**Background**

An automation brand sells drives and motors online to builders of small machines: feeders, gantries, packing lines. It needs a 750 W AC servo motor with built-in position feedback for its existing 220 V drive. Motors travel singly by parcel. Most returns are for marked shafts and leads torn by people who lift the motor by them.

**Goals**

- 2.39 N m continuous at 3000 rpm, 7.16 N m peak, and running up to 5000 rpm. The drive gives 5.1 A rated and 15.3 A peak.
- Rotor inertia under 1.5 kg cm².
- At least 100,000 position steps a turn. It must start under load without first searching for its position.
- 245 N across the shaft at the middle of its free length, with 98 N along it, for 20,000 hours at 3000 rpm.
- Each lead stands a 60 N pull.
- The shaft arrives unmarked.
- A middle-priced product. No holding brake.

**Constraints**

- Flange 80 mm square, four 6.6 mm holes on a 90 mm circle with room for M6 socket heads behind, pilot 70 h7 and 3 mm high.
- Shaft 19 h6, tip 35 mm beyond the flange, key 6 x 6 x 25, M6 end thread.
- At most 155 mm behind the mounting face. Nothing but the free leads more than 65 mm from the shaft axis. At most 3.5 kg.
- Full rating in 40 °C air on an aluminium plate of 250 x 250 x 6 mm.
- Body to IP65, with gearbox oil at the shaft. The plugs sit under the machine's guards.
- Leads 300 mm long up to their plugs, give or take 50. The plugs are the four-way and nine-way ones that fit the existing extension cables.
- 50,000 a year, from a motor works with its own press shop and winding room. Its largest press is 45 t, and it has no labour for winding by hand.

# The design

**What the torque asks of 80 mm**

The flange fixes the section. M6 heads are 10 mm across and sit on a 90 circle, so the corners of the case must be cut back behind the flange. I put the recess walls 26 from the middle and the floor at R39.5, which leaves 0.5 mm beside a head. Inside that a 74 bore is possible, with 3 mm of wall at the flats.

The current is fixed too, so the torque per amp settles the rest. The rotor carries permanent magnets on its surface, in ten poles against twelve stator teeth. Each tooth has 33 turns of 0.95 mm wire, and four coils in series make a phase. The stack is 53.2 long and its bore 41.5. I expect about 0.95 T in the gap. The flux linkage is 132 turns x 0.933 x (0.64 x 0.95 T x 12.9 mm x 53.2 mm) = 0.051 Wb, and 1.5 x 5 x 0.051 x 1.41 gives 0.54 N m per amp cold. Magnets at 100 °C lose about 9%, so 0.49 remains, and 5.1 A gives 2.5 N m before drag.

Eight poles would be the simpler rotor. Their winding factor is 0.866 instead of 0.933, which brings the warm torque to 2.32 N m, under the rating. Ten poles stay.

Inertia keeps the rotor slim. The core is 33.4 across, and the magnets bring it to 40.3. Core 0.40, magnets 0.38, shaft 0.27 and the small parts together make about 1.2 kg cm².

Ten poles and twelve teeth cog every 6 degrees. I split the magnets into two rows, 3 degrees apart, so that one row's pull opposes the other's. One rotor sheet serves both rows: its ribs are turned 1.5 degrees against its tab, and the second pack is turned over. A magnet weighs 5.6 g and pulls outward with about 28 N at 5000 rpm. Its bond has some 250 mm² for that, and a 0.2 mm glass tape binds all of them. The gap over the tape is 0.4.

**Getting the wire into the slots**

Nobody winds by hand, so a needle must lay the coils. In a closed ring the finished coils stand 0.6 mm apart, which leaves no lane for a needle. Twelve loose teeth would wind well, but every joint between them then has to be set true around a 0.4 mm gap.

I choose a chain. The sheet is punched as a ring, and the yoke is sheared behind each slot down to a hinge of 0.55 mm. Opened out straight, the teeth stand 19 apart and the coils 5 apart. A slot spreads the bend over 1.6 mm, so the hinge stretches 0.27 x 0.52 / 1.6 = 9%, and closing bends it back. Punching trials must show that its sheared edges bear both. Only one joint is cut through, and a vee locates it.

The closed stack, 74.09 across, is shrunk into the housing. The loosest pair is 0.075 tight. With the case at 87 °C the aluminium outgrows the steel by 0.058, so little grip is left, and a 2.5 mm dowel in a notch of the stack stops it from turning.

Moulded insulators cap the tooth ends, and paper liners wrap the coil sides. A ring board joins the twelve coils in star, which saves hand-tied links. Its 46 bore lets the rear bearing's boss reach through it, and that saves length.

**A case that closes from behind**

The housing is 90.3 long. Die-cast, with 1.5 degrees of draft a side, its bore would need 2.4 mm taken off at the tight end. Extruded 6063 has no draft, and the profile brings the bolt holes with it. Shields, encoder cover and seal carrier are shallow and full of detail, so at this volume they are die-cast in A380 and turned where they fit.

Screws through the mounting face would need sunk heads in a 10 mm shield, and would open paths for oil. I close the case with four M4 tie bolts from the rear, into blind threads. They run 42 mm from the axis, outside the 74 spigots and their O-rings, so no bolt crosses a seal. At 2.5 kN each they hold 10 kN x 0.15 x 38 mm = 57 N m by friction, against 7.16. Each O-ring has a 1.5 cord in a 1.2 gap, a squeeze of a fifth.

**Shaft and bearings**

The bearings stand 86.3 apart, and the side load acts 30.3 ahead of the front one. That gives 331 N at the front and 86 N at the rear. The front is a 6005, held both ways: its outer ring between the shield's shoulder and a screwed retainer, its inner ring between the shaft's collar and a circlip. The rear is a 6202 that slides in its seat under a wave washer of 47 N, so the shaft can grow. With 145 N along it at worst, the 6005 sees an equivalent 475 N, and (11,200 / 475)³ million turns is over 70,000 hours.

The retainer is blanked from 3.04 mm steel. About 325 mm of cut edge at 300 N/mm² needs 30 t, inside the 45 t press.

The C45 shaft is ground on its fits. At the relief beside the 19 mm end, 245 N x 14.75 mm bends an 18.4 section to 6 MPa, and 7.16 N m adds 6 MPa of shear. Tripled for notches that is still under 40 MPa, where C45 bears over 200 in fatigue, so the given end sets its size, not strength. The seal's track is 24, smaller than the 25 bearing seat, so the bearing passes it without touching. The lip seal has its open side toward the gearbox oil.

**Reading the angle**

A glass disc straight on the shaft is the cheap way. Its 512 lines stand 0.195 apart, and 0.05 mm of run-out would shift the reading by a quarter of a line. So the disc gets its own hub in two preloaded 6801 bearings. One screw holds the hub to the shaft, and a tang on a flat clocks it. A spring plate stops the encoder's body from turning but gives to run-out.

Each line is to be divided by 256: 131,072 steps. The chip for that isn't in the model yet. Three more tracks repeat with the pole pairs. They give the rotor's angle within 30 electrical degrees at switch-on, so at least 86% of the torque is there at once.

**Leads that get pulled**

Each lead has a hexagon ferrule crimped into its jacket and trapped in a moulded outlet, so pull and twist stop there and not at the joints inside. The power cores pass a lined window to the ring board. The earth core ends on bare housing metal and has 20 mm of slack, so it goes taut last. Inside the cover the encoder's cores lie in a loop, and the cover can lie aside while they are plugged in.

**Order of building**

The wound stator goes into the hot housing, and the power cores are soldered from the open rear. The rotor packs are pressed on before any magnet is bonded. The shaft, with its front shield, enters under a jig because the magnets pull. Then come the rear shield, tie bolts, seal carrier, encoder and cover. For service, four screws free the cover and give access to the encoder and the tie bolts. A polyethylene cap over shaft and key goes on last.

**Check against the brief**

- Continuous torque: not shown. Drag takes 33 W / 314 = 0.1 of the 2.5 N m, which leaves 2.39 and no margin on a guessed field. The field must be worked out, and the stack lengthened if it falls short; to be tested.
- Peak torque: 0.49 x 15.3 = 7.5 N m before the iron saturates, only 5% over the target. Saturation and drag must be worked out before release; to be tested.
- 5000 rpm: the back EMF is about 164 V between lines, under the 220 V supply. Torque at that speed is to be tested.
- Inertia: met, about 1.2 kg cm² against 1.5.
- Steps and start: 131,072 steps against 100,000, and the pole tracks, but only once the board has its controller and line driver. The index gives the absolute angle only once it has passed.
- Bearing life: met for fatigue. Grease life at this heat is to be tested.
- Lead pull: the outlets trap the ferrules; the crimps' grip is to be tested.
- Shaft protection: to be tested in parcels.
- Flange and shaft: met, 80 square, 6.6 holes on 90, pilot 69.97 to 70 and 3 high; shaft 19 h6, tip at 35, key 6 x 6 x 25, M6.
- Plugs: four-way and nine-way. The buyer must still name the cables' types and the drive's encoder protocol.
- Leads: met, about 310 mm to the power plug and 330 mm to the encoder plug's clamp, of 350 at most.
- Length 138.3 of 155, reach 56 of 65 from the axis at the power outlet's corners, mass 3.0 of 3.5 kg: met.
- IP65: to be tested. It covers the body only.
- Rating at 40 °C: to be tested, and another weak point. Copper loses 3 x 5.1² x 0.45 ohm x 1.33 = 47 W, and iron, seal and bearings add about 33 W. I estimate 104 °C in the winding and 93 to 97 °C at the encoder board, whose parts bear 105 °C. A plate that sheds less heat would use up that margin, and the board would then need 125 °C parts.
- Cost: not costed; due before release.

design.py (build123d, millimetres) builds the pieces and their assembly, and ends with product, the parts list, where each made piece names the folder of its shop programs. Its other words: bodies: what moves as one, the first standing still; joins: how the copies of a body hold; joints: a tree, each at 0 in the pose drawn; flexible: thin and springy; cables: drawn only; order: each copy with the way it comes from, and how far; show: about six seconds of the product at work; in_place: wound, tied or threaded where it sits; yearly: how many are made in a year; spec: the ratings, loads, sizes and flows of such a product; drives: what moves each axis; tools: tool points with their payload; tolerances: datums, sizes and fits that matter, by piece. Part 1 of 3:

FILE: design.py
"""AC servo motor: 750 W, 220 V, 3000 rpm, 80 mm flange, keyed shaft, oil seal, optical encoder, no brake.

It stands on its encoder cover with the shaft up. The labels face +x, both leads leave at +y.
"""

import math

from build123d import *


# ---- Case: three sections on four tie bolts, and the encoder cover on four screws
FRAME, BODY_L = 80, 138.3
COVER_H, REAR_T, FRONT_T = 30, 8, 10
HOUSING_Z = COVER_H + REAR_T
HOUSING_L = BODY_L - FRONT_T - HOUSING_Z
RECESS_WALL, RECESS_R, RECESS_EDGE_R, RECESS_ROOT_R = 26, 39.5, 2.5, 1  # corner recesses, for the mounting screws
DRAFT, CORE_DRAFT, STOCK, LEAD_IN = 1, 3, 0.5, 0.5  # degrees outside and inside; machining stock; chamfers
TIE_AT, COVER_SCREW_AT = (22, -35.8), (-22, -35.8)  # each four times, in a pinwheel
POCKET_R, TIE_POCKET_H, COVER_POCKET_H = 3.75, 4.5, 6
PORT_D = 5  # the extruded holes for the tie bolts, wide enough for the profile's tolerance
TIE_L, TIE_ROLLED_L, TIE_THREAD_L, TIE_HOLE_L, COVER_SCREW_L = 105, 14, 7.8, 8.9, 30
BORE_D, LEDGE_D, LEDGE_RAMP = 74, 73, 1.5
SPIGOT_D, SPIGOT_L, SPIGOT_INNER_R = 73.96, 4, 34
O_RING_CORD, GROOVE_D, GROOVE_W, GROOVE_AT = 1.5, 71.6, 2, 0.6
COVER_FLOOR, COVER_EDGE_R, COVER_SEAT_L = 2.5, 1.2, 4.5
M4_CLEAR, M3_CLEAR, M25_CLEAR, M2_CLEAR = 4.5, 3.4, 2.9, 2.4

# ---- Flange: 80 square, four holes on PCD 90, pilot 70 h7
FLANGE_T, FLANGE_R, MOUNT_PCD, MOUNT_D, MOUNT_CHAMFER = 8, 7.5, 90, 6.6, 0.3
PILOT_D, PILOT_H, WELL_D, WELL_DEPTH = 69.985, 3, 64.6, 2
CARRIER_D, CARRIER_T, CARRIER_BOSS_D, CARRIER_H = 64.5, 2, 49, 6.5
FACE_SCREW_R, CARRIER_SCREW_ANGLE = 28.5, 90
RETAINER_SCREW_ANGLE, RETAINER_CBORE_D, RETAINER_CBORE_H = 30, 6, 3.1
CARRIER_THREAD_L, CARRIER_HOLE_L = 7, 8  # blind
TRACK_D, SEAL_D, SEAL_W, SEAL_HOLE_D = 24, 35, 5, 32.5  # DIN 3760 seal on a track that the bearing passes freely

# ---- Bearings (bore, outside, width) and their seats
FRONT_BEARING, REAR_BEARING, ENCODER_BEARING = (25, 47, 12), (15, 35, 11), (12, 21, 5)
FRONT_WEB_Z, FRONT_BOSS_R, FRONT_HOLE_D, FRONT_RIB_W, LUG_R = -4, 27, 41, 6, 4  # from the mounting face
FRONT_BEARING_Z = BODY_L + FRONT_WEB_Z - FRONT_BEARING[2]
RETAINER_T, RETAINER_D, LIGHTENING_AT = 3.04, 53, (16.8, -36.7)
FRONT_BOSS_Z = FRONT_WEB_Z - FRONT_BEARING[2] + 0.15  # short of the bearing, so that the retainer clamps its outer ring
REAR_WEB, REAR_BOSS_R, REAR_BOSS_H, REAR_HOLE_D = (2, 5), 21, 17.5, 17  # from the rear shield's rear face
REAR_RIB_W, REAR_RIB_H, REAR_FLOAT, WAVE_H, WAVE_T, WAVE_SQUEEZE = 2.5, 10, 0.02, 1.5, 0.4, 0.2
REAR_BEARING_Z = COVER_H + REAR_WEB[1] + WAVE_H
CIRCLIP_GROOVE_D, CIRCLIP_GROOVE_W, CIRCLIP_T, CIRCLIP_LAND = 23.9, 1.3, 1.2, 1.7  # DIN 471, 25 x 1.2

# ---- Stator: twelve linked teeth, one coil each
CORE_STEEL, SHEET, SHEETS = "electrical steel M270-35A", 0.35, 152
STACK_Z, STACK_L = 55.3, SHEETS * SHEET
LEDGE_SPAN = (SPIGOT_L + 0.5, STACK_Z - HOUSING_Z)  # in the housing, from its rear end
TEETH, FIRST_TOOTH = 12, 15
STATOR_D, STATOR_BORE_D = 74.09, 41.5  # shrunk into the housing, and still tight when that is hot
DOWEL_AT, DOWEL_D, DOWEL_L = (9.5, 66), 2.5, 5  # x and z; it stands in the bore as a key, and a notch of the stack slides down it
BAND_T, BAND_W, BAND_SLOT = 0.2, 13, (7.2, 2.4)
TOOTH_W, TOOTH_ROOT, ROOT_W, SHOE_BACK, SLOT_GAP, SHOE_LIP = 5.5, 32.5, 4.5, 22.4, 2.8, 0.9
LINK_R, LINK_SLOT_L, LINK_SLOT_W, CUT_W = 36.1, 2.4, 0.8, 0.02  # the yoke is sheared between the teeth as far as these slots; the 0.5 beyond them is a hinge
JOINT_ANGLE, JOINT_VEE, JOINT_NICK_D = 270, (33.9, 35.5, 0.8), 2.2  # where the ring opens; its locating vee: from, to, deep; the nick at its rim
NOTCH_W, NOTCH_FLOOR = 3.5, 34.6
LINER_T, LINER_OUT = 0.2, 2.5  # the liners stand out of the stack: 2.7 of creepage from wire to iron
WIRE_D, WIRE_BEND, COIL_BUILD = 0.95, 1, (2.8, 4)  # 33 turns in layers of 9, 9, 9 and 6; the coil's thickness at the shoe and at the yoke
SADDLE_H = LINER_OUT + WIRE_BEND
FENCE_W, FENCE_H, POST_H, FENCE_BACK = 14, 6.1, 7.8, 35.5
PIN_AT, PIN_D, PIN_L, PIN_DEPTH = (33.7, 3.8), 1, 7, 3
BOARD_T, RING_D, RING_BORE_D, RING_HOLE_D = 1.6, 71.4, 46, 1.2
RING_Z = STACK_Z - POST_H - BOARD_T
LAND_R, LAND_ANGLES, LAND_HOLE_D = 25.3, (60, 90, 120), 1.4  # U, V and W are soldered through the board, each between two coils

# ---- Rotor: ten poles in two rows
POLES, STAGGER = 10, 3
CORE_D, CORE_BORE_D, RIB_W, RIB_H, TAB_W, TAB_H = 33.4, 22, 0.8, 0.6, 3, 1.1
ROTOR_D, MAGNET_EDGE, MAGNET_ARC, GLUE, WRAP_T = 40.3, 1.35, 32.5, 0.03, 0.2
PACK_L, MAGNET_SHORT = STACK_L / 2, 0.3  # a magnet is shorter than its pack
DISC_T, DISC_D, DISC_BORE_D, DISC_HOLE_R, DISC_HOLE_D = 1.52, 39, 22.2, 15.3, 3

# ---- Shaft: 19 h6 x 35 with a DIN 6885 key 6 x 6 x 25 and an M6 end thread
SHAFT_D, SHAFT_OUT, SHAFT_FREE = 18.994, 35, 29.5
TIP_Z = BODY_L + SHAFT_OUT
KEY_W, KEY_L, KEYWAY_W, KEYWAY_DEPTH, KEY_ANGLE = 6, 25, 5.98, 3.5, -10
END_THREAD_L, END_HOLE_L = 20, 23
TAIL_Z, TAIL_D, HUB_Z, NECK_D, SHOULDER_D, COLLAR_D = 22, 7.98, 31, 14, 19, 29
FLAT_X, FLAT_L, TANG_L, TANG_PLAY = 4.4, 2.2, 1.8, 0.04  # a flat on the neck clocks the encoder's hub by its tang
END_LEADS = {SHAFT_D: (0.8, 0.8), TRACK_D: (0.5, 1.2)}  # lead-ins for the customer's hub and for the seal's lip: deep, long
TAIL_THREAD_L, TAIL_HOLE_L, SEAT_FIT, CORE_FIT = 8, 10, 0.01, 0.03
SHAFT_LEAD, CENTRE_OVER, RELIEF_W, RELIEF_DEPTH, SPLINE_W, SPLINE_DEPTH = 0.3, 0.4, 1.5, 0.3, 3.1, 1.4
CORE_SEAT_Z, COLLAR_Z = STACK_Z - 2.5, STACK_Z + STACK_L + DISC_T
SPLINE_SPAN = (CORE_SEAT_Z - TAIL_Z, COLLAR_Z - TAIL_Z - 2)  # centres of the tab groove's ends
SPLINE_MOUTH_D, SPLINE_MOUTH_Z = 4.8, SPLINE_SPAN[0] - 1  # leads the tab in
CAP_WALL, CAP_H, CAP_BRIM_D, CAP_BRIM_T, CAP_RIDGE_R, CAP_DRAFT = 1, 30.8, 34, 1, 12, 0.5

# ---- Encoder
ENCODER_Z, ENCODER_D, ENCODER_WALL, ENCODER_H, SKIRT_H = 18, 47, 2, 11.2, 5.3  # the body, from its web's underside
ENCODER_SEAT_D, POST_R, BOARD_SCREW_R, BOSS_D, PILOT_HOLE_D = 21.04, 17.5, 20.5, 5, 1.7
SPINDLE_D, BEARING_GAP = 11.98, 0.2  # the bearings slide onto the hub and stand apart, so that they can be bonded under preload
ENCODER_SEAT_L = 2 * ENCODER_BEARING[2] + BEARING_GAP
TRACK_R, LAMP_SEAT_H, LAMP_WIRE_AT = 15, 4, (19.5, 1.3)
CODE_D, CODE_T, CODE_BORE_D, CODE_LINES = 34, 1, 12, 128
LINE_TRACK, INDEX_TRACK, POLE_TRACKS, POLE_TRACK_W = (15.9, 0.8), (15.15, 0.4), (14.65, 14.2, 13.75), 0.3  # radius and width; U, V and W
CODE_ZERO = -12  # from the key: the index and an edge of U pass the receiver as a pole faces phase U
HUB_L, HUB_BORE_L, HUB_FLANGE_D, HUB_FLANGE_T, HUB_STEP, HUB_SEAT, HUB_CBORE_D = 16.2, 9.5, 22, 1.5, 1.2, 12, 6
CODE_Z = ENCODER_Z - 0.5 - HUB_FLANGE_T - CODE_T
ENCODER_BOARD_Z, ENCODER_BOARD_D, BOARD_HOLE_D = ENCODER_Z - SKIRT_H, 46.6, 7  # the face toward the disc
RECEIVER_W, RECEIVER_H, MASK_T, SOCKET_R = 4, 1.4, 0.5, 22.3
SPRING_T, SPRING_SCREW_R, PAD_D, SPRING_TRIM = 0.3, 28, 7, 3
SPRING_FRAME, SPRING_D, SPRING_FOOT, SPRING_EYE_D = (50, 56), 65, (7.6, 10), 5.2
LEAF_W, LEAF_SPAN, LEAF_SLITS = 0.8, 33, (3.1, 1.7)  # the slits beside the eyes' leaves and beside the feet's
SPRING_Z = ENCODER_Z + ENCODER_H
DUST_CAP_Z, DUST_CAP_H, DUST_CAP_WALL, DUST_CAP_SCREW_ANGLE = 5.7, 11.2, 1.2, 135
DUST_CAP_STEP = ENCODER_BOARD_Z - BOARD_T - DUST_CAP_Z

# ---- Outlets, on the far side
POWER_LEAD_D, CORE_WIRE_D, SIGNAL_LEAD_D, SIGNAL_WIRE_D = 6.4, 2, 7, 0.7
POWER_Z, POWER_W, POWER_L, POWER_H, POWER_DRAFT = 56, 28, 34, 15, 4
POWER_WALL, POWER_ROOF, POWER_LIP = 2.8, 1.8, 1
POWER_SCREW_AT, POWER_SEAT_H, POWER_LEAD_H, GASKET_T, GASKET_FREE = (10.5, -3), 11.6, 6.8, 1.6, 2
ARCH_W, GROMMET_W, GROMMET_L, SHOULDER_SIZE, HEAD_POCKET_R, STOP_R = 10, 10.7, 5, (14, 2.2, 13), 2.9, 2.3
FERRULE_L, FERRULE_BITE, POWER_FERRULE_AF, SIGNAL_FERRULE_AF = 3, 0.4, 9, 9.6  # hexagons, crimped into the jackets
ANCHOR_WALL, ANCHOR_PLAY = 1.5, 0.35  # the box that holds the power lead's ferrule; its play at the mouth, which the draft halves
ANCHOR_Y = POWER_L / 2 - GROMMET_L - ANCHOR_WALL - (FERRULE_L + ANCHOR_PLAY) / 2
WINDOW_Z, WINDOW_L, WINDOW_W, LINING_T, LINING_L = 44.6, 12, 4.7, 0.85, 3
EARTH_AT, LUG_TURN = (1.5, -3), 225  # in the outlet; the lug points away from the lead
LUG_T, LUG_BARREL_AT, LUG_BARREL_L, LOCK_WASHER_T = 0.8, (4.4, 4.1), 3.5, 1.2
SIGNAL_Z, SIGNAL_W, SIGNAL_L, SIGNAL_H, SIGNAL_HOLE_D = 9, 24, 15, 7.5, 7.2
SIGNAL_SCREW_AT, SIGNAL_SEAT_H, SIGNAL_WALL = (8.5, 3.7), 4.2, 3.9
BUSH_D, BUSH_H, BUSH_FREE = 11.3, 2.7, 3.2  # the bush fills its pocket, so that the squeeze goes into the jacket

# ---- Plugs, leads and labels
PLUG_PITCH = 4.2
CLAMP_W, CLAMP_L, CLAMP_HALF, CLAMP_NECK, CLAMP_WALL = 19, 20, 9, 6.2, 1.6
CLAMP_STEPS, CLAMP_SCREW_AT, CLAMP_SEAT_H, NUT_AF, NUT_H = (8, 14), (5.9, 3.8), 3.9, 5, 2
SIGNAL_PLUG_W, SIGNAL_PLUG_SET = 14.6, 4  # how far the plug reaches into the clamp
GRIP_D, GRIP_W = SIGNAL_LEAD_D - 0.8, 1.6  # a rib in the clamp sinks into the jacket
CLAMP_NOTCH, LATCH_W, THUMB_W = (12, 1.8), 3.6, 5.6
CLAMP_PLACE = Location((16.4, -80.3, 15.4), (97, -22, 105))
POWER_PLUG_PLACE = Location(Plane((-3, -53, 64), x_dir=(0.96, 0.11, -0.245), z_dir=(-0.27, 0.39, -0.88)))
POWER_WAY = [(3, 48, 108), (14, 53, 136), (26, 55, 148), (39, 52, 158), (52, 43, 164), (64, 27, 162), (71, 9, 153),
             (73, -9, 142), (70, -22, 136), (62, -33, 130), (52, -42, 121)]
SLEEVE_FROM, SLEEVE_TO, SLEEVE_T = Vector(40, -47, 110), Vector(16, -49, 85), 0.6
SIGNAL_WAY = [(5, 66, 15), (19, 78, 26), (34, 79, 36), (58, 68, 44), (84, 44, 45), (99, 18, 41), (106, -5, 36),
              (106, -29, 31), (99, -52, 28), (87, -70, 26), (73, -81, 24), (56, -87, 22), (38, -86, 20)]
LABEL_T, LABEL_R = 0.2, 1
RATING_LABEL, RATING_AT = (27.5, 51), (8, 64)  # size; y and z of the middle
SERIAL_LABEL, SERIAL_AT = (18.5, 14), (4.5, 22.5)

CAP_HEADS = {3: (5.5, 2.5), 4: (7, 3)}  # ISO 4762: head and key
PAN_HEADS = {2.2: (4.2, 1.8), 2.5: (5, 2.1), 3: (5.6, 2.4)}  # ISO 7045: head across and high

UP = (Align.CENTER, Align.CENTER, Align.MIN)
DOWN = (Align.CENTER, Align.CENTER, Align.MAX)


# ---------------------------------------------------------------- shared sketches and patterns

def slope(degrees):
    return math.tan(math.radians(degrees))


def polar(radius, degrees):
    return radius * math.cos(math.radians(degrees)), radius * math.sin(math.radians(degrees))


def ring_of(radius, count, start=0):
    return [polar(radius, start + 360 * k / count) for k in range(count)]


def pinwheel(at, z=0):
    """The same place on each of the case's four sides."""
    return [Rot(0, 0, 90 * k) * Pos(*at, z) for k in range(4)]


def both_sides(at, z=0):
    return [(side * at[0], at[1], z) for side in (-1, 1)]


def half_section(points):
    """A closed outline of (radius, z), to revolve about Z."""
    with BuildSketch(Plane.XZ) as section:
        Polygon(*points, align=None)
    return section.sketch


def case_outline(z):
    """The square of the case with its four corner recesses."""
    with BuildSketch(Plane.XY.offset(z)) as outline:
        Rectangle(FRAME, 2 * RECESS_WALL)
        Rectangle(2 * RECESS_WALL, FRAME)
        Circle(RECESS_R)
        roots = [v for v in outline.vertices() if math.hypot(v.X, v.Y) < FRAME / 2]
        fillet(roots, RECESS_ROOT_R)
        fillet([v for v in outline.vertices() if math.hypot(v.X, v.Y) > FRAME / 2 + 5], RECESS_EDGE_R)
    return outline.sketch


def head_pockets(at, z):
    """Room for four screw heads, each open to its side and to its corner recess."""
    reach = 12
    middle = (at[0] + math.copysign(reach / 2 - POCKET_R, at[0]), at[1] - reach / 2 + POCKET_R)
    with BuildSketch(Plane.XY.offset(z)) as pockets:
        with Locations(*pinwheel(middle)):
            RectangleRounded(reach, reach, POCKET_R)
    return pockets.sketch


def spigot_cut(z, way):
    """What the lathe takes off round a spigot with its O-ring groove; the spigot points from z along way."""
    r, root, end, out = SPIGOT_D / 2, GROOVE_D / 2, SPIGOT_L, FRAME
    points = [(out, 0), (r, 0), (r, GROOVE_AT), (root, GROOVE_AT), (root, GROOVE_AT + GROOVE_W), (r, GROOVE_AT + GROOVE_W),
              (r, end - LEAD_IN), (r - LEAD_IN, end), (SPIGOT_INNER_R - 1, end), (SPIGOT_INNER_R - 1, end + 1), (out, end + 1)]
    return half_section([(radius, z + way * h) for radius, h in points])


def rib_pocket(inner_r, outer_r, rib_w, z, turn):
    """One of six pockets between a bearing boss, the rim and two ribs."""
    with BuildSketch(Plane.XY.offset(z).rotated((0, 0, turn))) as pocket:
        Circle(outer_r)
        Circle(inner_r, mode=Mode.SUBTRACT)
        apex = polar(rib_w, 30)
        far = [(apex[0] + x, apex[1] + y) for x, y in (polar(FRAME, 0), polar(FRAME, 60))]
        Polygon(apex, *far, align=None, mode=Mode.INTERSECT)
        fillet(pocket.vertices(), 1.9)
    return pocket.sketch


def cored(diameter, depth):
    """The tapered hole that a core pin leaves, from z = 0 down."""
    with BuildPart() as pin:
        Cone(diameter / 2 - depth * slope(CORE_DRAFT / 2), diameter / 2, depth, align=DOWN)
    return pin.part


# ---------------------------------------------------------------- case

def make_stator_housing():
    """Extruded tube; z = 0 is its rear end."""
    r, ledge = BORE_D / 2, LEDGE_D / 2
    ledge_from, ledge_to = LEDGE_SPAN
    with BuildPart() as housing:
        extrude(case_outline(0), HOUSING_L)
        with Locations(*pinwheel(TIE_AT), *pinwheel(COVER_SCREW_AT)):
            Cylinder(PORT_D / 2, HOUSING_L, align=UP, mode=Mode.SUBTRACT)
        # the stator stops on the ledge
        revolve(half_section([(0, 0), (r + LEAD_IN, 0), (r, LEAD_IN), (r, ledge_from), (ledge, ledge_from + LEDGE_RAMP),
                              (ledge, ledge_to), (r, ledge_to), (r, HOUSING_L - LEAD_IN), (r + LEAD_IN, HOUSING_L), (0, HOUSING_L)]),
                Axis.Z, mode=Mode.SUBTRACT)
        # wire window, earth thread M3 and two threads M2.5 for the outlet
        with BuildSketch(Plane((0, FRAME / 2, -HOUSING_Z), x_dir=(-1, 0, 0), z_dir=(0, 1, 0))):
            with Locations((0, WINDOW_Z)):
                SlotOverall(WINDOW_L, WINDOW_W)
            with Locations((EARTH_AT[0], POWER_Z + EARTH_AT[1])):
                Circle(3 / 2)
            with Locations(*both_sides((POWER_SCREW_AT[0], POWER_Z + POWER_SCREW_AT[1]))):
                Circle(2.5 / 2)
            with Locations((-DOWEL_AT[0], DOWEL_AT[1])):  # reamed for the stator's dowel
                Circle((DOWEL_D - 2 * SEAT_FIT) / 2)
        extrude(amount=-8, mode=Mode.SUBTRACT)
    return housing.part


def front_shield_casting():
    """As it leaves the die; z = 0 is the finished mounting face, and the die parts just above it."""
    seam, boss_end = -FRONT_T - STOCK, FRONT_BOSS_Z - STOCK
    spigot_end, seat_r = seam - SPIGOT_L, FRONT_BEARING[1] / 2 - 0.3
    with BuildPart() as pocket:
        extrude(rib_pocket(FRONT_BOSS_R, SPIGOT_INNER_R, FRONT_RIB_W, spigot_end, RETAINER_SCREW_ANGLE),
                FRONT_WEB_Z - spigot_end, taper=CORE_DRAFT)
        fillet(pocket.faces().sort_by(Axis.Z)[-1].edges(), 1.2)
    with BuildPart() as casting:
        with BuildSketch(Plane.XY.offset(STOCK)):
            RectangleRounded(FRAME, FRAME, FLANGE_R)
        extrude(amount=-FLANGE_T - STOCK, taper=DRAFT)
        extrude(case_outline(STOCK), seam - STOCK, taper=DRAFT)
        revolve(half_section([(0, spigot_end), (SPIGOT_D / 2 + 0.3, spigot_end), (SPIGOT_D / 2 + STOCK, seam), (PILOT_D / 2 + STOCK, seam),
                              (PILOT_D / 2 + STOCK, STOCK), (PILOT_D / 2 + 0.3, PILOT_H + STOCK), (0, PILOT_H + STOCK)]), Axis.Z)
        with Locations((0, 0, boss_end)):  # bearing boss with three lugs for the retainer
            Cone(FRONT_BOSS_R - 0.5, FRONT_BOSS_R - 0.3, spigot_end - boss_end, align=UP)
            with PolarLocations(FACE_SCREW_R, 3, RETAINER_SCREW_ANGLE):
                Cone(FRONT_RIB_W / 2 - 0.4, FRONT_RIB_W / 2 - 0.2, spigot_end - boss_end, align=UP)
        with PolarLocations(0, 6):
            add(pocket.part, mode=Mode.SUBTRACT)
        well_r, hole_r, shoulder, floor = WELL_D / 2 - 0.3, FRONT_HOLE_D / 2 - 0.3, FRONT_WEB_Z - STOCK, -WELL_DEPTH + STOCK
        revolve(half_section([(0, boss_end), (seat_r, boss_end), (seat_r - 0.55, shoulder), (hole_r, shoulder), (hole_r - 0.2, floor),
                              (well_r - 0.3, floor), (well_r, PILOT_H + STOCK), (0, PILOT_H + STOCK)]), Axis.Z, mode=Mode.SUBTRACT)
        with Locations(*[Pos(x, y, -FLANGE_T) * Rot(180, 0, 0) for x, y in ring_of(MOUNT_PCD / 2, 4, 45)]):
            add(cored(MOUNT_D - 0.6, FLANGE_T + STOCK), mode=Mode.SUBTRACT)
        with Locations(*[place * Rot(180, 0, 0) for place in pinwheel(COVER_SCREW_AT, seam)]):
            add(cored(M4_CLEAR, FRONT_T - 2), mode=Mode.SUBTRACT)
        lightening = [place for at in both_sides(LIGHTENING_AT) for place in pinwheel(at[:2], seam)]
        with Locations(*[place * Rot(180, 0, 0) for place in pinwheel(TIE_AT, seam) + lightening]):  # thread leads and lightening
            add(cored(3, FRONT_T - 2), mode=Mode.SUBTRACT)
    return casting.part


def make_front_shield():
    seat_r, boss_end, far = FRONT_BEARING[1] / 2, FRONT_BOSS_Z, FRAME
    pilot, well, hole = PILOT_D / 2, WELL_D / 2, FRONT_HOLE_D / 2
    with BuildPart() as shield:
        add(front_shield_casting())
        # turned from the rear: spigot and bearing seat
        revolve(spigot_cut(-FRONT_T, -1), Axis.Z, mode=Mode.SUBTRACT)
        revolve(half_section([(0, boss_end - 1), (far, boss_end - 1), (far, boss_end), (seat_r + LEAD_IN, boss_end), (seat_r, boss_end + LEAD_IN),
                              (seat_r, FRONT_WEB_Z), (hole, FRONT_WEB_Z), (hole, 0), (0, 0)]), Axis.Z, mode=Mode.SUBTRACT)
        # turned from the front: face, pilot and the carrier's well
        revolve(half_section([(0, -WELL_DEPTH), (well, -WELL_DEPTH), (well, PILOT_H - 0.3), (well + 0.3, PILOT_H), (pilot - LEAD_IN, PILOT_H),
                              (pilot, PILOT_H - LEAD_IN), (pilot, 0), (far, 0), (far, PILOT_H + 1), (0, PILOT_H + 1)]), Axis.Z, mode=Mode.SUBTRACT)
        with Locations(*ring_of(MOUNT_PCD / 2, 4, 45)):
            CounterSinkHole(MOUNT_D / 2, MOUNT_D / 2 + MOUNT_CHAMFER, counter_sink_angle=90)
        with Locations(*[(x, y, -WELL_DEPTH) for x, y in ring_of(FACE_SCREW_R, 3, RETAINER_SCREW_ANGLE)]):
            CounterBoreHole(M3_CLEAR / 2, RETAINER_CBORE_D / 2, RETAINER_CBORE_H)
        with Locations(*[(x, y, -WELL_DEPTH) for x, y in ring_of(FACE_SCREW_R, 3, CARRIER_SCREW_ANGLE)]):  # M3
            Cylinder(3 / 2, CARRIER_THREAD_L, align=DOWN, mode=Mode.SUBTRACT)
            Cylinder(2.5 / 2, CARRIER_HOLE_L, align=DOWN, mode=Mode.SUBTRACT)
        with Locations(*pinwheel(TIE_AT, -FRONT_T)):  # M4
            Cylinder(4 / 2, TIE_THREAD_L, align=UP, mode=Mode.SUBTRACT)
            Cylinder(3.3 / 2, TIE_HOLE_L, align=UP, mode=Mode.SUBTRACT)
    return shield.part


def rear_shield_casting():
    """As it leaves the die; z = 0 is the finished rear face, and the die parts just above the front one."""
    top, spigot_r, seat_r = REAR_T + STOCK, SPIGOT_D / 2, REAR_BEARING[1] / 2 - 0.3
    spigot_top, spigot_end, boss_top = top + SPIGOT_L, -STOCK - SPIGOT_L, REAR_BOSS_H + STOCK
    inner, pad = SPIGOT_INNER_R, SPRING_Z + SPRING_T - COVER_H
    with BuildPart() as pocket:
        extrude(rib_pocket(REAR_BOSS_R + 0.3, inner - 0.3, REAR_RIB_W, REAR_RIB_H, 0), REAR_WEB[1] - REAR_RIB_H, taper=CORE_DRAFT)
        fillet(pocket.faces().sort_by(Axis.Z)[0].edges(), 1.2)
    with BuildPart() as casting:
        extrude(case_outline(top), -top - STOCK, taper=DRAFT)
        revolve(half_section([(0, spigot_end), (spigot_r + 0.3, spigot_end), (spigot_r + STOCK, -STOCK), (spigot_r + STOCK, top),
                              (spigot_r + 0.3, spigot_top), (inner, spigot_top), (inner - 0.15, REAR_RIB_H), (REAR_BOSS_R + 0.15, REAR_RIB_H),
                              (REAR_BOSS_R - 0.25, boss_top), (0, boss_top)]), Axis.Z)
        with PolarLocations(0, 6):
            add(pocket.part, mode=Mode.SUBTRACT)
        hole_r, floor = REAR_HOLE_D / 2 - 0.3, REAR_WEB[1] + STOCK
        revolve(half_section([(0, spigot_end), (inner, spigot_end), (inner - 0.35, REAR_WEB[0] - 1), (inner - 1.35, REAR_WEB[0]), (hole_r - 0.2, REAR_WEB[0]),
                              (hole_r, floor), (seat_r - 0.55, floor), (seat_r, boss_top), (0, boss_top)]), Axis.Z, mode=Mode.SUBTRACT)
        with Locations(*both_sides((SPRING_SCREW_R, 0), pad)):  # pads for the encoder's spring plate
            Cone(PAD_D / 2, PAD_D / 2 + 0.2, REAR_WEB[0] + 1 - pad, align=UP)
        with Locations(*both_sides((SPRING_SCREW_R, 0), REAR_WEB[0] + 1)):  # their bosses, as high as the ribs that the threads pass through
            Cone(PAD_D / 2, PAD_D / 2 - 0.4, REAR_RIB_H - REAR_WEB[0] - 1, align=UP)
        with Locations(*pinwheel(TIE_AT, top)):
            add(cored(M4_CLEAR - 0.6, top + STOCK), mode=Mode.SUBTRACT)
    return casting.part


def make_rear_shield():
    seat_r, hole = (REAR_BEARING[1] + REAR_FLOAT) / 2, REAR_HOLE_D / 2
    with BuildPart() as shield:
        add(rear_shield_casting())
        revolve(spigot_cut(REAR_T, 1), Axis.Z, mode=Mode.SUBTRACT)
        revolve(spigot_cut(0, -1), Axis.Z, mode=Mode.SUBTRACT)
        # the rear bearing floats in this seat
        revolve(half_section([(0, 0), (hole, 0), (hole, REAR_WEB[1]), (seat_r, REAR_WEB[1]), (seat_r, REAR_BOSS_H - LEAD_IN), (seat_r + LEAD_IN, REAR_BOSS_H),
                              (FRAME, REAR_BOSS_H), (FRAME, REAR_BOSS_H + 1), (0, REAR_BOSS_H + 1)]), Axis.Z, mode=Mode.SUBTRACT)
        with Locations(*pinwheel(TIE_AT)):
            Hole(M4_CLEAR / 2)
        with Locations(*pinwheel(COVER_SCREW_AT)):  # M4
            Hole(4 / 2)
        with Locations(*both_sides((SPRING_SCREW_R, 0))):  # M3
            Hole(3 / 2)
    return shield.part


def cover_face(z):
    """How far the cover's drafted side is from the axis at height z."""
    return FRAME / 2 - (COVER_H + STOCK - z) * slope(DRAFT)


SIGNAL_PLACE = Pos(0, cover_face(SIGNAL_Z), SIGNAL_Z) * Rot(-DRAFT, 0, 0) * Location(Plane((0, 0, 0), x_dir=(-1, 0, 0), z_dir=(0, 1, 0)))
POWER_PLACE = Location(Plane((0, FRAME / 2, POWER_Z), x_dir=(-1, 0, 0), z_dir=(0, 1, 0)))


def tie_pockets():
    with BuildPart() as pockets:
        extrude(head_pockets(TIE_AT, COVER_H - TIE_POCKET_H), TIE_POCKET_H + STOCK, taper=-CORE_DRAFT / 2)
    return pockets.part


def encoder_cover_casting():
    """As it leaves the die; z = 0 is its back, and the die parts just above the finished rim."""
    top = COVER_H + STOCK
    with BuildPart() as room:
        with Locations((0, 0, top)):
            add(cored(BORE_D - 0.8, top - COVER_FLOOR))
        fillet(room.faces().sort_by(Axis.Z)[0].edges(), 2)
    with BuildPart() as casting:
        extrude(case_outline(top), -top, taper=DRAFT)
        fillet(casting.faces().sort_by(Axis.Z)[0].edges(), COVER_EDGE_R)
        add(room.part, mode=Mode.SUBTRACT)
        extrude(head_pockets(COVER_SCREW_AT, COVER_POCKET_H), -COVER_POCKET_H, taper=-CORE_DRAFT, mode=Mode.SUBTRACT)
        add(tie_pockets(), mode=Mode.SUBTRACT)
        with Locations(*pinwheel(TIE_AT, COVER_H - TIE_POCKET_H)):  # lightening
            add(cored(M4_CLEAR + 0.6, 17), mode=Mode.SUBTRACT)
        with Locations(*pinwheel(COVER_SCREW_AT, top)):
            add(cored(M4_CLEAR - 0.4, 14), mode=Mode.SUBTRACT)
    return casting.part


def make_encoder_cover():
    r = BORE_D / 2
    with BuildPart() as cover:
        add(encoder_cover_casting())
        revolve(half_section([(0, COVER_H - COVER_SEAT_L), (r, COVER_H - COVER_SEAT_L), (r, COVER_H - LEAD_IN), (r + LEAD_IN, COVER_H),
                              (FRAME, COVER_H), (FRAME, COVER_H + 1), (0, COVER_H + 1)]), Axis.Z, mode=Mode.SUBTRACT)
        with Locations(*pinwheel(COVER_SCREW_AT)):
            Hole(M4_CLEAR / 2)
        with BuildSketch(Plane(SIGNAL_PLACE).offset(1)):  # the lead's hole and two threads M2.5
            Circle(SIGNAL_HOLE_D / 2)
            with Locations(*both_sides(SIGNAL_SCREW_AT)):
                Circle(2.5 / 2)
        extrude(amount=-8, mode=Mode.SUBTRACT)
    return cover.part


def seal_carrier_casting():
    """As it leaves the die; z = 0 is the finished underside."""
    rim, boss, seat = CARRIER_D / 2, CARRIER_BOSS_D / 2, SEAL_D / 2
    with BuildPart() as casting:
        with BuildSketch(Plane.XZ) as section:
            Polygon((seat - 0.3, -STOCK), (seat + 2, -STOCK), (seat + 2.3, CARRIER_H - 2), (boss - 2.1, CARRIER_H - 2), (boss - 1.8, -STOCK),
                    (rim + STOCK, -STOCK), (rim + 0.3, CARRIER_T), (boss + 0.2, CARRIER_T), (boss, CARRIER_H), (SEAL_HOLE_D / 2 + 0.1, CARRIER_H),
                    (SEAL_HOLE_D / 2, SEAL_W - STOCK), (seat - 0.6, SEAL_W - STOCK), align=None)
            fillet([v for v in section.vertices() if seat + 1 < v.X < boss + 1 and 1 < v.Y < CARRIER_H - 1], 0.8)
            fillet([v for v in section.vertices() if v.X > seat and v.Y > CARRIER_H - 0.1], 0.4)
        revolve(axis=Axis.Z)
    return casting.part


def make_seal_carrier():
    rim, seat = CARRIER_D / 2, SEAL_D / 2
    with BuildPart() as carrier:
        add(seal_carrier_casting())
        revolve(half_section([(0, SEAL_W), (seat, SEAL_W), (seat, LEAD_IN), (seat + LEAD_IN, 0), (rim - LEAD_IN, 0), (rim, LEAD_IN),
                              (rim, CARRIER_H), (FRAME, CARRIER_H), (FRAME, -1), (0, -1)]), Axis.Z, mode=Mode.SUBTRACT)
        with Locations(*ring_of(FACE_SCREW_R, 3, CARRIER_SCREW_ANGLE)):
            Hole(M3_CLEAR / 2)
    return carrier.part


def retainer_outline():
    with BuildSketch() as outline:
        Circle(RETAINER_D / 2)
        with Locations(*ring_of(FACE_SCREW_R, 3, RETAINER_SCREW_ANGLE)):
            Circle(LUG_R + 0.5)
        fillet([v for v in outline.vertices() if abs(v.Y) > 1], 3)
    return outline.sketch


def make_bearing_retainer():
    with BuildPart() as retainer:
        extrude(retainer_outline(), RETAINER_T)
        Hole(FRONT_HOLE_D / 2)
        with Locations(*ring_of(FACE_SCREW_R, 3, RETAINER_SCREW_ANGLE)):
            Hole(3 / 2)
    return retainer.part


# ---------------------------------------------------------------- stator

def slot_outline():
    """The slot that lies along +x, open to the bore."""
    def on_tooth(radial, across):
        corner = Vector(radial, -across).rotate(Axis.Z, 180 / TEETH)
        return corner.X, corner.Y
    bore, flank = STATOR_BORE_D / 2, TOOTH_W / 2
    side = [(bore - 1, SLOT_GAP / 2), (bore + SHOE_LIP, SLOT_GAP / 2), on_tooth(SHOE_BACK, flank), on_tooth(TOOTH_ROOT, flank),
            on_tooth(TOOTH_ROOT, flank + ROOT_W)]
    return [(x, -y) for x, y in side] + side[::-1]


def yoke_cuts():
    """Angle and line of the sheared cut behind each slot: eleven end in a hinge's slot, and the twelfth runs through a vee into the nick."""
    start, end, (near, far, deep) = (TOOTH_ROOT, 0), (LINK_R - LINK_SLOT_W / 8, 0), JOINT_VEE
    joint = [start, (near, 0), ((near + far) / 2, deep), (far, 0), end]
    return [(JOINT_ANGLE, joint), *[(JOINT_ANGLE + 360 * k / TEETH, [start, end]) for k in range(1, TEETH)]]


def make_stator_lamination():
    """A chain of twelve teeth, punched as a ring. The bonded stack opens out straight on its hinges, where the coils
    stand 5 apart for the winding needle, and is rolled shut again."""
    with BuildPart() as lamination:
        with BuildSketch():
            Circle(STATOR_D / 2)
            Circle(STATOR_BORE_D / 2, mode=Mode.SUBTRACT)
            with PolarLocations(0, TEETH, FIRST_TOOTH + 180 / TEETH):
                Polygon(*slot_outline(), align=None, mode=Mode.SUBTRACT)
            with PolarLocations(NOTCH_FLOOR + 2, TEETH, FIRST_TOOTH):
                Rectangle(4, NOTCH_W, mode=Mode.SUBTRACT)
            for angle, line in yoke_cuts():
                with Locations(Rot(0, 0, angle)):
                    Polygon(*[(x, y - CUT_W / 2) for x, y in line], *[(x, y + CUT_W / 2) for x, y in line[::-1]], align=None, mode=Mode.SUBTRACT)
            with Locations(*[Rot(0, 0, angle) * Pos(LINK_R, 0) for angle, _ in yoke_cuts()[1:]]):
                SlotOverall(LINK_SLOT_L, LINK_SLOT_W, rotation=90, mode=Mode.SUBTRACT)
            with Locations(polar(STATOR_D / 2, JOINT_ANGLE)):
                Circle(JOINT_NICK_D / 2, mode=Mode.SUBTRACT)
        extrude(amount=SHEET)
    return lamination.part


def coil_builds():
    """(x, thickness) along the tooth: at the shoe, where the last layer starts, and at the yoke."""
    inner, (thin, thick) = SHOE_BACK + LINER_T, COIL_BUILD
    return [(inner, thin), (inner + (thick - thin) / slope(180 / TEETH), thick), (TOOTH_ROOT - LINER_T, thick)]


def make_slot_liner():  # its two flaps, folded over the finished coil, lap there; drawn as one closed wall
    """Wraps one side of a coil, against tooth, yoke, slot mouth and the next phase; z = 0 is the stack's middle."""
    flank, builds = TOOTH_W / 2 + LINER_T, coil_builds()
    with BuildPart() as liner:
        with BuildSketch():
            wire = Polygon((builds[0][0], flank), (builds[-1][0], flank), *[(x, flank + build) for x, build in builds[::-1]], align=None)
            offset(amount=LINER_T, kind=Kind.INTERSECTION)
            add(wire, mode=Mode.SUBTRACT)
        extrude(amount=STACK_L / 2 + LINER_OUT, both=True)
    return liner.part


def make_tooth_insulator():
    """End cap of the tooth that lies along +x; z = 0 lies on the stack, and the liners' ends stand beside its saddle."""
    inner, root, side = STATOR_BORE_D / 2 + 0.4, TOOTH_ROOT - LINER_T, FENCE_W / 2
    with BuildPart() as insulator:
        with BuildSketch():  # fence on the yoke, which holds the pins
            with Locations(((root + FENCE_BACK) / 2, 0)):
                RectangleRounded(FENCE_BACK - root, FENCE_W, 0.6)
        extrude(amount=FENCE_H, taper=DRAFT)
        with Locations((TOOTH_ROOT, 0)):  # room for the liners
            Box(1, 2 * side, LINER_OUT + 0.2, align=(Align.MAX, Align.CENTER, Align.MIN), mode=Mode.SUBTRACT)
        with BuildSketch(Plane.YZ.offset(inner + 0.5)) as saddle:
            Rectangle(TOOTH_W, SADDLE_H, align=(Align.CENTER, Align.MIN))
            fillet(saddle.vertices().group_by(Axis.Y)[-1], WIRE_BEND - LINER_T)
        extrude(amount=TOOTH_ROOT - inner)
        with BuildSketch():  # fence on the shoe
            with Locations(((inner + SHOE_BACK) / 2, 0)):
                RectangleRounded(SHOE_BACK - inner, 9, 0.4)
        extrude(amount=POST_H - 0.8, taper=DRAFT)
        with BuildSketch(Plane.XY.offset(FENCE_H)):  # the ring board lies on this post
            with Locations(((root + FENCE_BACK) / 2, 0)):
                RectangleRounded(2.6, 3.6, 0.6)
        extrude(amount=POST_H - FENCE_H)
        with Locations((FENCE_BACK, 0)):  # tongue in the stack's notch
            Box(FENCE_BACK - NOTCH_FLOOR - 0.05, NOTCH_W - 0.1, 2.5, align=(Align.MAX, Align.CENTER, Align.MAX))
        with Locations(*[(PIN_AT[0], way * PIN_AT[1], FENCE_H) for way in (-1, 1)]):
            Cylinder(PIN_D / 2 + GLUE, PIN_DEPTH, align=DOWN, mode=Mode.SUBTRACT)
    return insulator.part


def make_coil():
    """33 turns round the tooth along +x, both ends wrapped on their pins; z = 0 is the stack's rear end."""
    builds, tail_z = coil_builds(), -FENCE_H - WIRE_D / 2 - 0.05
    width, window = TOOTH_W + 2 * LINER_T, STACK_L + 2 * SADDLE_H
    with BuildPart() as coil:
        for x, build in builds:
            with BuildSketch(Plane((x, 0, STACK_L / 2), x_dir=(0, 1, 0), z_dir=(1, 0, 0))):
                RectangleRounded(width + 2 * build, window + 2 * build, WIRE_BEND + build)
        loft(ruled=True)
        with BuildSketch(Plane((builds[0][0], 0, STACK_L / 2), x_dir=(0, 1, 0), z_dir=(1, 0, 0))):
            RectangleRounded(width, window, WIRE_BEND)
        extrude(amount=builds[-1][0] - builds[0][0], mode=Mode.SUBTRACT)
        pins = [(PIN_AT[0], side * PIN_AT[1], tail_z) for side in (-1, 1)]
        with Locations(*pins):
            Cylinder(PIN_D / 2 + WIRE_D, WIRE_D)
            Cylinder(PIN_D / 2, WIRE_D, mode=Mode.SUBTRACT)
    return coil.part


def make_coil_pin():
    with BuildPart() as pin:
        Cylinder(PIN_D / 2, PIN_L, align=UP)
        chamfer(pin.edges().filter_by(GeomType.CIRCLE), 0.2)
    return pin.part


def make_insulating_band():
    """Lines the housing from the stack (z = 0) to 3 past the ring board's solder joints, and covers the wire window but for the cores' slot."""
    with BuildPart() as band:
        Cylinder(LEDGE_D / 2, BAND_W, align=DOWN)
        Hole(LEDGE_D / 2 - BAND_T)
        with BuildSketch(Plane.XZ):
            with Locations((0, WINDOW_Z - STACK_Z)):
                SlotOverall(*BAND_SLOT)
        extrude(amount=-LEDGE_D, mode=Mode.SUBTRACT)
    return band.part


def pin_places():
    """x and y of both pins of each tooth, tooth by tooth."""
    pins = [Vector(PIN_AT[0], side * PIN_AT[1]).rotate(Axis.Z, FIRST_TOOTH + 360 * k / TEETH) for k in range(TEETH) for side in (-1, 1)]
    return [(pin.X, pin.Y) for pin in pins]


def make_ring_board():
    with BuildPart() as board:
        with BuildSketch():
            Circle(RING_D / 2)
            Circle(RING_BORE_D / 2, mode=Mode.SUBTRACT)
            with Locations(*pin_places()):
                Circle(RING_HOLE_D / 2, mode=Mode.SUBTRACT)
            with Locations(*[polar(LAND_R, angle) for angle in LAND_ANGLES]):
                Circle(LAND_HOLE_D / 2, mode=Mode.SUBTRACT)
        extrude(amount=BOARD_T)
    return board.part


# ---------------------------------------------------------------- rotor

def shaft_steps():
    """(diameter, from, to) of each length of the shaft, from the encoder's end; z = 0 is that end."""
    rear_top, shoulder = REAR_BEARING_Z + REAR_BEARING[2], TIP_Z - SHAFT_FREE
    seat_end = FRONT_BEARING_Z + FRONT_BEARING[2] + CIRCLIP_GROOVE_W + CIRCLIP_LAND
    steps = [(TAIL_D, TAIL_Z, HUB_Z), (NECK_D, HUB_Z, REAR_BEARING_Z - 1), (REAR_BEARING[0] + SEAT_FIT, REAR_BEARING_Z - 1, rear_top),
             (SHOULDER_D, rear_top, CORE_SEAT_Z), (CORE_BORE_D + CORE_FIT, CORE_SEAT_Z, COLLAR_Z), (COLLAR_D, COLLAR_Z, FRONT_BEARING_Z),
             (FRONT_BEARING[0] + SEAT_FIT, FRONT_BEARING_Z, seat_end), (TRACK_D, seat_end, shoulder), (SHAFT_D, shoulder, TIP_Z)]
    return [(d, low - TAIL_Z, high - TAIL_Z) for d, low, high in steps]


def shaft_grooves():
    """(root diameter, from, to): a relief at each ground shoulder, and the circlip's groove."""
    tail, _, rear, _, core, _, front, _, end = shaft_steps()
    clip = front[1] + FRONT_BEARING[2]
    reliefs = [(round(d) - 2 * RELIEF_DEPTH, high - RELIEF_W, high) for d, _, high in (tail, rear, core)]
    reliefs += [(round(d) - 2 * RELIEF_DEPTH, low, low + RELIEF_W) for d, low, _ in (front, end)]
    return [*reliefs, (CIRCLIP_GROOVE_D, clip, clip + CIRCLIP_GROOVE_W)]


def shaft_rise(lengths, way):
    """The outline from one end in to the collar; a journal's lead-in takes the whole of its low step."""
    points = []
    for d, *ends in lengths:
        near, far = ends[::way]
        step = d / 2 - (points[-1][0] if points else 0)
        if step < 2 * SHAFT_LEAD:
            points += [(d / 2, near + way * step), (d / 2, far)]
        else:
            deep, long = END_LEADS.get(d, (SHAFT_LEAD, SHAFT_LEAD))
            points += [(d / 2 - deep, near), (d / 2, near + way * long), (d / 2, far)]
    return points[:-1]


def make_shaft():
    *rear, collar, front, track, end = shaft_steps()
    length = TIP_Z - TAIL_Z
    with BuildPart() as shaft:
        revolve(half_section([(0, 0), *shaft_rise([*rear, collar], 1), *shaft_rise([end, track, front, collar], -1)[::-1], (0, length)]), Axis.Z)
        for root, low, high in shaft_grooves():
            revolve(half_section([(root / 2, low), (COLLAR_D, low), (COLLAR_D, high), (root / 2, high)]), Axis.Z, mode=Mode.SUBTRACT)
        with BuildSketch(Plane.YZ.offset(SHAFT_D / 2 - KEYWAY_DEPTH)):
            with Locations((0, length)):
                SlotOverall(2 * KEY_L, KEYWAY_W, rotation=90)
        extrude(amount=KEY_W, mode=Mode.SUBTRACT)
        with BuildSketch(Plane.YZ.offset(CORE_BORE_D / 2 - SPLINE_DEPTH)):  # groove for the laminations' tab
            with Locations((0, sum(SPLINE_SPAN) / 2)):
                SlotCenterToCenter(SPLINE_SPAN[1] - SPLINE_SPAN[0], SPLINE_W, rotation=90)
            with Locations((0, SPLINE_MOUTH_Z)):
                Circle(SPLINE_MOUTH_D / 2)
        extrude(amount=KEY_W, mode=Mode.SUBTRACT)
        with Locations((FLAT_X, 0, HUB_Z - TAIL_Z)):  # in line with that groove
            Box(NECK_D, NECK_D, FLAT_L, align=(Align.MIN, Align.CENTER, Align.MIN), mode=Mode.SUBTRACT)
        for end, size, core, thread, depth in ((Pos(0, 0, length), 6, 5, END_THREAD_L, END_HOLE_L), (Rot(180, 0, 0), 3, 2.5, TAIL_THREAD_L, TAIL_HOLE_L)):
            with Locations(end):
                Cylinder(core / 2, depth, align=DOWN, mode=Mode.SUBTRACT)
                Cylinder(size / 2, thread, align=DOWN, mode=Mode.SUBTRACT)
                Cone(0, size / 2 + CENTRE_OVER, (size / 2 + CENTRE_OVER) / slope(30), align=DOWN, mode=Mode.SUBTRACT)
    return shaft.part


def make_key():
    """Along z, its round end down; x = 0 lies on the keyway's floor."""
    with BuildPart() as key:
        with BuildSketch(Plane.YZ):
            SlotOverall(2 * KEY_L, KEY_W, rotation=90)
            Rectangle(KEY_W, KEY_L, align=(Align.CENTER, Align.MIN), mode=Mode.SUBTRACT)
        extrude(amount=KEY_W)
        chamfer(key.faces().sort_by(Axis.X)[-1].edges(), 0.3)
    return key.part


def rotor_outline():
    with BuildSketch() as outline:
        Circle(CORE_D / 2)
        with PolarLocations(CORE_D / 2, POLES, 180 / POLES + STAGGER / 2):
            Rectangle(2 * RIB_H, RIB_W)
    return outline.sketch


def rotor_bore():
    with BuildSketch() as bore:
        Circle(CORE_BORE_D / 2)
        with Locations((CORE_BORE_D / 2, 0)):
            Rectangle(2 * TAB_H, TAB_W, mode=Mode.SUBTRACT)
    return bore.sketch


def make_rotor_lamination():
    """Its ribs stand half the stagger off its tab: a pack turned over gives the second row."""
    with BuildPart() as lamination:
        extrude(rotor_outline(), SHEET)
        extrude(rotor_bore(), SHEET, mode=Mode.SUBTRACT)
    return lamination.part


def make_magnet():
    """Magnetised across its thickness once the rotor is bound, north and south in turn."""
    seat, half = CORE_D / 2 + GLUE, MAGNET_ARC / 2
    with BuildPart() as magnet:
        with BuildSketch():
            with BuildLine():
                ThreePointArc(polar(seat, -half), (seat, 0), polar(seat, half))
                Line(polar(seat, half), polar(seat + MAGNET_EDGE, half))
                ThreePointArc(polar(seat + MAGNET_EDGE, half), (ROTOR_D / 2, 0), polar(seat + MAGNET_EDGE, -half))
                Line(polar(seat + MAGNET_EDGE, -half), polar(seat, -half))
            make_face()
        extrude(amount=PACK_L - MAGNET_SHORT, dir=(0, 0, 1))
    return magnet.part


def make_magnet_wrap():
    with BuildPart() as wrap:
        Cylinder(ROTOR_D / 2 + WRAP_T, STACK_L, align=UP)
        Hole(ROTOR_D / 2)
    return wrap.part


def make_balance_disc():
    with BuildPart() as disc:
        Cylinder(DISC_D / 2, DISC_T, align=UP)
        Hole(DISC_BORE_D / 2)
        with PolarLocations(DISC_HOLE_R, POLES):
            Hole(DISC_HOLE_D / 2)
    return disc.part


def make_shipping_cap():
    """Pushed over shaft and key; z = 0 is under its brim."""
    grip = CAP_H - CAP_WALL
    mouth = grip * slope(CAP_DRAFT) - 0.05

    def outline(more):
        with BuildSketch() as sketch:
            Circle(SHAFT_D / 2 + mouth + more)
            with Locations((CAP_RIDGE_R / 2, 0)):
                SlotCenterToCenter(CAP_RIDGE_R, KEY_W + 2 * (mouth + more) + 0.2)
            fillet([v for v in sketch.vertices() if 1 < abs(v.Y) and v.X < CAP_RIDGE_R - 1], 1.6 - more)
        return sketch.sketch
    with BuildPart() as cap:
        extrude(outline(CAP_WALL), CAP_H, taper=CAP_DRAFT)
        fillet(cap.faces().sort_by(Axis.Z)[-1].edges(), 0.6)
        brim = CAP_BRIM_D / 2
        revolve(half_section([(0, 0), (brim, 0), (brim - 0.1, CAP_BRIM_T + 0.5), (brim - 0.9, CAP_BRIM_T + 0.5), (brim - 1.2, CAP_BRIM_T), (0, CAP_BRIM_T)]), Axis.Z)
        extrude(outline(0), grip, taper=CAP_DRAFT, mode=Mode.SUBTRACT)
    return cap.part

# ---------------------------------------------------------------- encoder

def hub_sizes():
    """Radii of bearing seat, flange, disc pilot and bore; heights of the bearings' shoulder and of the disc's face."""
    return (SPINDLE_D / 2, HUB_FLANGE_D / 2, CODE_BORE_D / 2 - 0.04, round(TAIL_D) / 2,
            ENCODER_Z - HUB_Z, CODE_Z + CODE_T - HUB_Z)


def make_encoder_hub():
    """z = 0 bears on the shaft's shoulder, and the tang at +x lies on the shaft's flat; the disc is bonded under the flange."""
    seat, flange, pilot, bore, step, under = hub_sizes()
    with BuildPart() as hub:
        revolve(half_section([(bore + 0.3, TANG_L), (seat - 0.3, TANG_L), (seat, TANG_L - 0.3), (seat, step), (seat + HUB_STEP, step),
                              (seat + HUB_STEP, under + HUB_FLANGE_T), (flange, under + HUB_FLANGE_T), (flange, under), (pilot, under),
                              (pilot, -HUB_L + 0.3), (pilot - 0.3, -HUB_L), (HUB_CBORE_D / 2, -HUB_L), (HUB_CBORE_D / 2, -HUB_SEAT),
                              (M3_CLEAR / 2, -HUB_SEAT), (M3_CLEAR / 2, -HUB_BORE_L), (bore, -HUB_BORE_L), (bore, -0.3), (bore + 0.3, 0)]), Axis.Z)
        with Locations((FLAT_X + TANG_PLAY, 0)):
            Box(HUB_FLANGE_D, HUB_FLANGE_D, TANG_L, align=(Align.MAX, Align.CENTER, Align.MIN), mode=Mode.SUBTRACT)
    return hub.part


def make_code_disc():
    """Its index lies along +x; all five tracks run under the lamp."""
    with BuildPart() as disc:
        Cylinder(CODE_D / 2, CODE_T, align=UP)
        Hole(CODE_BORE_D / 2)
        with BuildSketch():
            with PolarLocations(LINE_TRACK[0], CODE_LINES):
                Rectangle(LINE_TRACK[1], 0.4)
            with Locations((INDEX_TRACK[0], 0)):  # once a turn
                Rectangle(INDEX_TRACK[1], 0.4)
            for phase, radius in enumerate(POLE_TRACKS):  # commutation, five pole pairs each
                for pair in range(POLES // 2):
                    SlotArc(CenterArc((0, 0), radius, 720 / POLES * (pair - phase / 3), 360 / POLES, mode=Mode.PRIVATE), POLE_TRACK_W)
        extrude(amount=0.1, mode=Mode.SUBTRACT)
    return disc.part


def encoder_body_moulding():
    """z = 0 is the web's underside: the bearings stand above it, the skirt below it carries the board."""
    rim, seat, wall = ENCODER_D / 2, ENCODER_SEAT_D / 2, ENCODER_WALL
    floor = ENCODER_SEAT_L - 0.2
    with BuildPart() as body:
        revolve(half_section([(seat - 0.2, 0), (rim - wall, 0), (rim - wall + 0.1, -SKIRT_H), (rim - 0.1, -SKIRT_H), (rim, wall), (seat + wall + 0.1, wall),
                              (seat + wall - 0.1, ENCODER_H), (seat - 1.2, ENCODER_H), (seat - 1.2, floor), (seat - 0.4, floor)]), Axis.Z)
        with PolarLocations(BOARD_SCREW_R, 4, 45):
            Cone(BOSS_D / 2 - 0.1, BOSS_D / 2, SKIRT_H, align=DOWN)
        with Locations((0, POST_R, wall), (0, -POST_R, wall)):
            Cone(BOSS_D / 2 + 0.1, BOSS_D / 2 - 0.1, ENCODER_H - wall, align=UP)
        with Locations((TRACK_R, 0, wall)):
            Cone(2.9, 2.8, LAMP_SEAT_H - wall, align=UP)
        with Locations(*[(x, y, -SKIRT_H) for x, y in ring_of(BOARD_SCREW_R, 4, 45)]):
            Cylinder(PILOT_HOLE_D / 2, SKIRT_H + 0.5, align=UP, mode=Mode.SUBTRACT)
        with Locations((0, POST_R, ENCODER_H), (0, -POST_R, ENCODER_H)):
            Cylinder(PILOT_HOLE_D / 2, 7, align=DOWN, mode=Mode.SUBTRACT)
        with Locations((TRACK_R, 0)):
            Hole(3.1 / 2)
        with Locations(*[(LAMP_WIRE_AT[0], side * LAMP_WIRE_AT[1]) for side in (-1, 1)]):
            Hole(1.4 / 2)
    return body.part


def make_encoder_body():
    seat, depth = ENCODER_SEAT_D / 2, ENCODER_SEAT_L
    with BuildPart() as body:
        add(encoder_body_moulding())
        revolve(half_section([(0, 0), (seat + 0.4, 0), (seat, 0.4), (seat, depth), (0, depth)]), Axis.Z, mode=Mode.SUBTRACT)
    return body.part


def spring_outline():
    """The frame, with a foot on each side."""
    with BuildSketch() as outline:
        Rectangle(*SPRING_FRAME)
        Circle(SPRING_D / 2, mode=Mode.INTERSECT)
        with Locations(*both_sides((SPRING_SCREW_R, 0))):
            Rectangle(*SPRING_FOOT)
        fillet(outline.vertices(), 1)
    return outline.sketch


def spring_windows():
    """What frees the four leaves: two along x that carry the encoder's eyes, and two along y that carry the feet."""
    eye_slit, foot_slit = LEAF_SLITS
    with BuildSketch() as windows:
        RectangleRounded(LEAF_SPAN, 2 * POST_R - LEAF_W, 0.8)
        with GridLocations(0, 2 * POST_R + LEAF_W + eye_slit, 1, 2):
            RectangleRounded(LEAF_SPAN, eye_slit, 0.8)
        with GridLocations(SPRING_FRAME[0] - 2 * LEAF_W - foot_slit, 0, 2, 1):
            RectangleRounded(foot_slit, LEAF_SPAN, 0.8)
        with GridLocations(0, 2 * POST_R, 1, 2):
            Circle(SPRING_EYE_D / 2, mode=Mode.SUBTRACT)
        fillet([v for v in windows.vertices() if abs(v.X) < SPRING_EYE_D], 0.5)
    return windows.sketch


def make_spring_plate():
    """A cross coupling: its leaves give to the shaft's run-out (under 80 N per mm) and growth, and are stiff about the shaft.
    The feet's slots trim the encoder 3 degrees each way."""
    with BuildPart() as plate:
        extrude(spring_outline(), SPRING_T)
        extrude(spring_windows(), SPRING_T, mode=Mode.SUBTRACT)
        with Locations((0, POST_R), (0, -POST_R)):
            Hole(M2_CLEAR / 2)
        with BuildSketch():
            with Locations(*both_sides((SPRING_SCREW_R, 0))):
                SlotCenterToCenter(SPRING_TRIM, M3_CLEAR, rotation=90)
        extrude(amount=SPRING_T, mode=Mode.SUBTRACT)
    return plate.part


def make_encoder_board():
    with BuildPart() as board:
        Cylinder(ENCODER_BOARD_D / 2, BOARD_T, align=UP)
        Hole(BOARD_HOLE_D / 2)
        with PolarLocations(BOARD_SCREW_R, 4, 45):
            Hole(M2_CLEAR / 2)
    return board.part


def plug_notch():
    with BuildSketch(Plane.YZ.offset(3 - ENCODER_D / 2)) as notch:
        Polygon((-4.4, 2), (4.4, 2), (4.8, DUST_CAP_H), (-4.8, DUST_CAP_H), align=None)
    return notch.sketch


def make_dust_cap():
    """Slips over the body's skirt until its step meets the board, and shares two of the board's screws; z = 0 is its back."""
    wall, step, bore = DUST_CAP_WALL, DUST_CAP_STEP, ENCODER_D / 2 + 0.1
    with BuildPart() as cap:
        with BuildSketch(Plane.XZ) as section:
            Polygon((0, 0), (bore + wall - 0.2, 0), (bore + wall + 0.1, DUST_CAP_H), (bore + 0.4, DUST_CAP_H), (bore + 0.1, DUST_CAP_H - 0.8),
                    (bore, step), (bore - 0.7, step), (bore - 0.8, wall), (0, wall), align=None)
            fillet([v for v in section.vertices() if v.X > 1 and v.Y < wall + 0.1], 0.6)
        revolve(axis=Axis.Z)
        with PolarLocations(BOARD_SCREW_R, 2, DUST_CAP_SCREW_ANGLE):
            Cone(3.5, 3.3, step, align=UP)
            Cone(2.45, 2.3, step - wall, align=UP, mode=Mode.SUBTRACT)
            Hole(M2_CLEAR / 2)
        extrude(plug_notch(), -8, mode=Mode.SUBTRACT)
    return cap.part


def make_block(size):
    with BuildPart() as block:
        Box(*size, align=UP)
    return block.part


def make_board_socket():
    """Five ways at 1 mm; its mouth is at x = 0 and faces -x."""
    with BuildPart() as socket:
        Box(5.4, 7, 3.2, align=(Align.MIN, Align.CENTER, Align.MIN))
        with Locations((0, 0, 0.5)):
            Box(3, 5.8, 1.9, align=(Align.MIN, Align.CENTER, Align.MIN), mode=Mode.SUBTRACT)
    return socket.part


def make_board_plug():
    with BuildPart() as plug:
        with Locations((0, 0, 0.5)):
            Box(3, 5.8, 1.9, align=(Align.MIN, Align.CENTER, Align.MIN))
        with Locations((0, 0, 0.1)):
            Box(2, 7, 2.7, align=(Align.MAX, Align.CENTER, Align.MIN))
        with Locations(*[Pos(-2, way, 1.45) * Rot(0, 90, 0) for way in range(-2, 3)]):
            Cylinder(0.4, 1.5, align=UP, mode=Mode.SUBTRACT)
    return plug.part


def make_lamp():
    with BuildPart() as lamp:
        Cylinder(1.9, 1, align=UP)
        Cylinder(1.5, 5.16, align=UP)
        fillet(lamp.edges().sort_by(Axis.Z)[-1], 1.35)
        with Locations((0, -1.25), (0, 1.25)):
            Box(0.5, 0.5, 4, align=DOWN)
    return lamp.part


# ---------------------------------------------------------------- outlets, plugs and labels

def open_pockets(at, z, open_forward):
    """Room for two screw heads, open to the sides."""
    length = 12 if open_forward else 2 * HEAD_POCKET_R + 0.2
    middle = (at[0] + 6 - HEAD_POCKET_R, at[1] + (6 - HEAD_POCKET_R if open_forward else 0))
    with BuildSketch(Plane.XY.offset(z)) as pockets:
        with Locations(*both_sides(middle)):
            RectangleRounded(12, length, HEAD_POCKET_R)
    return pockets.sketch
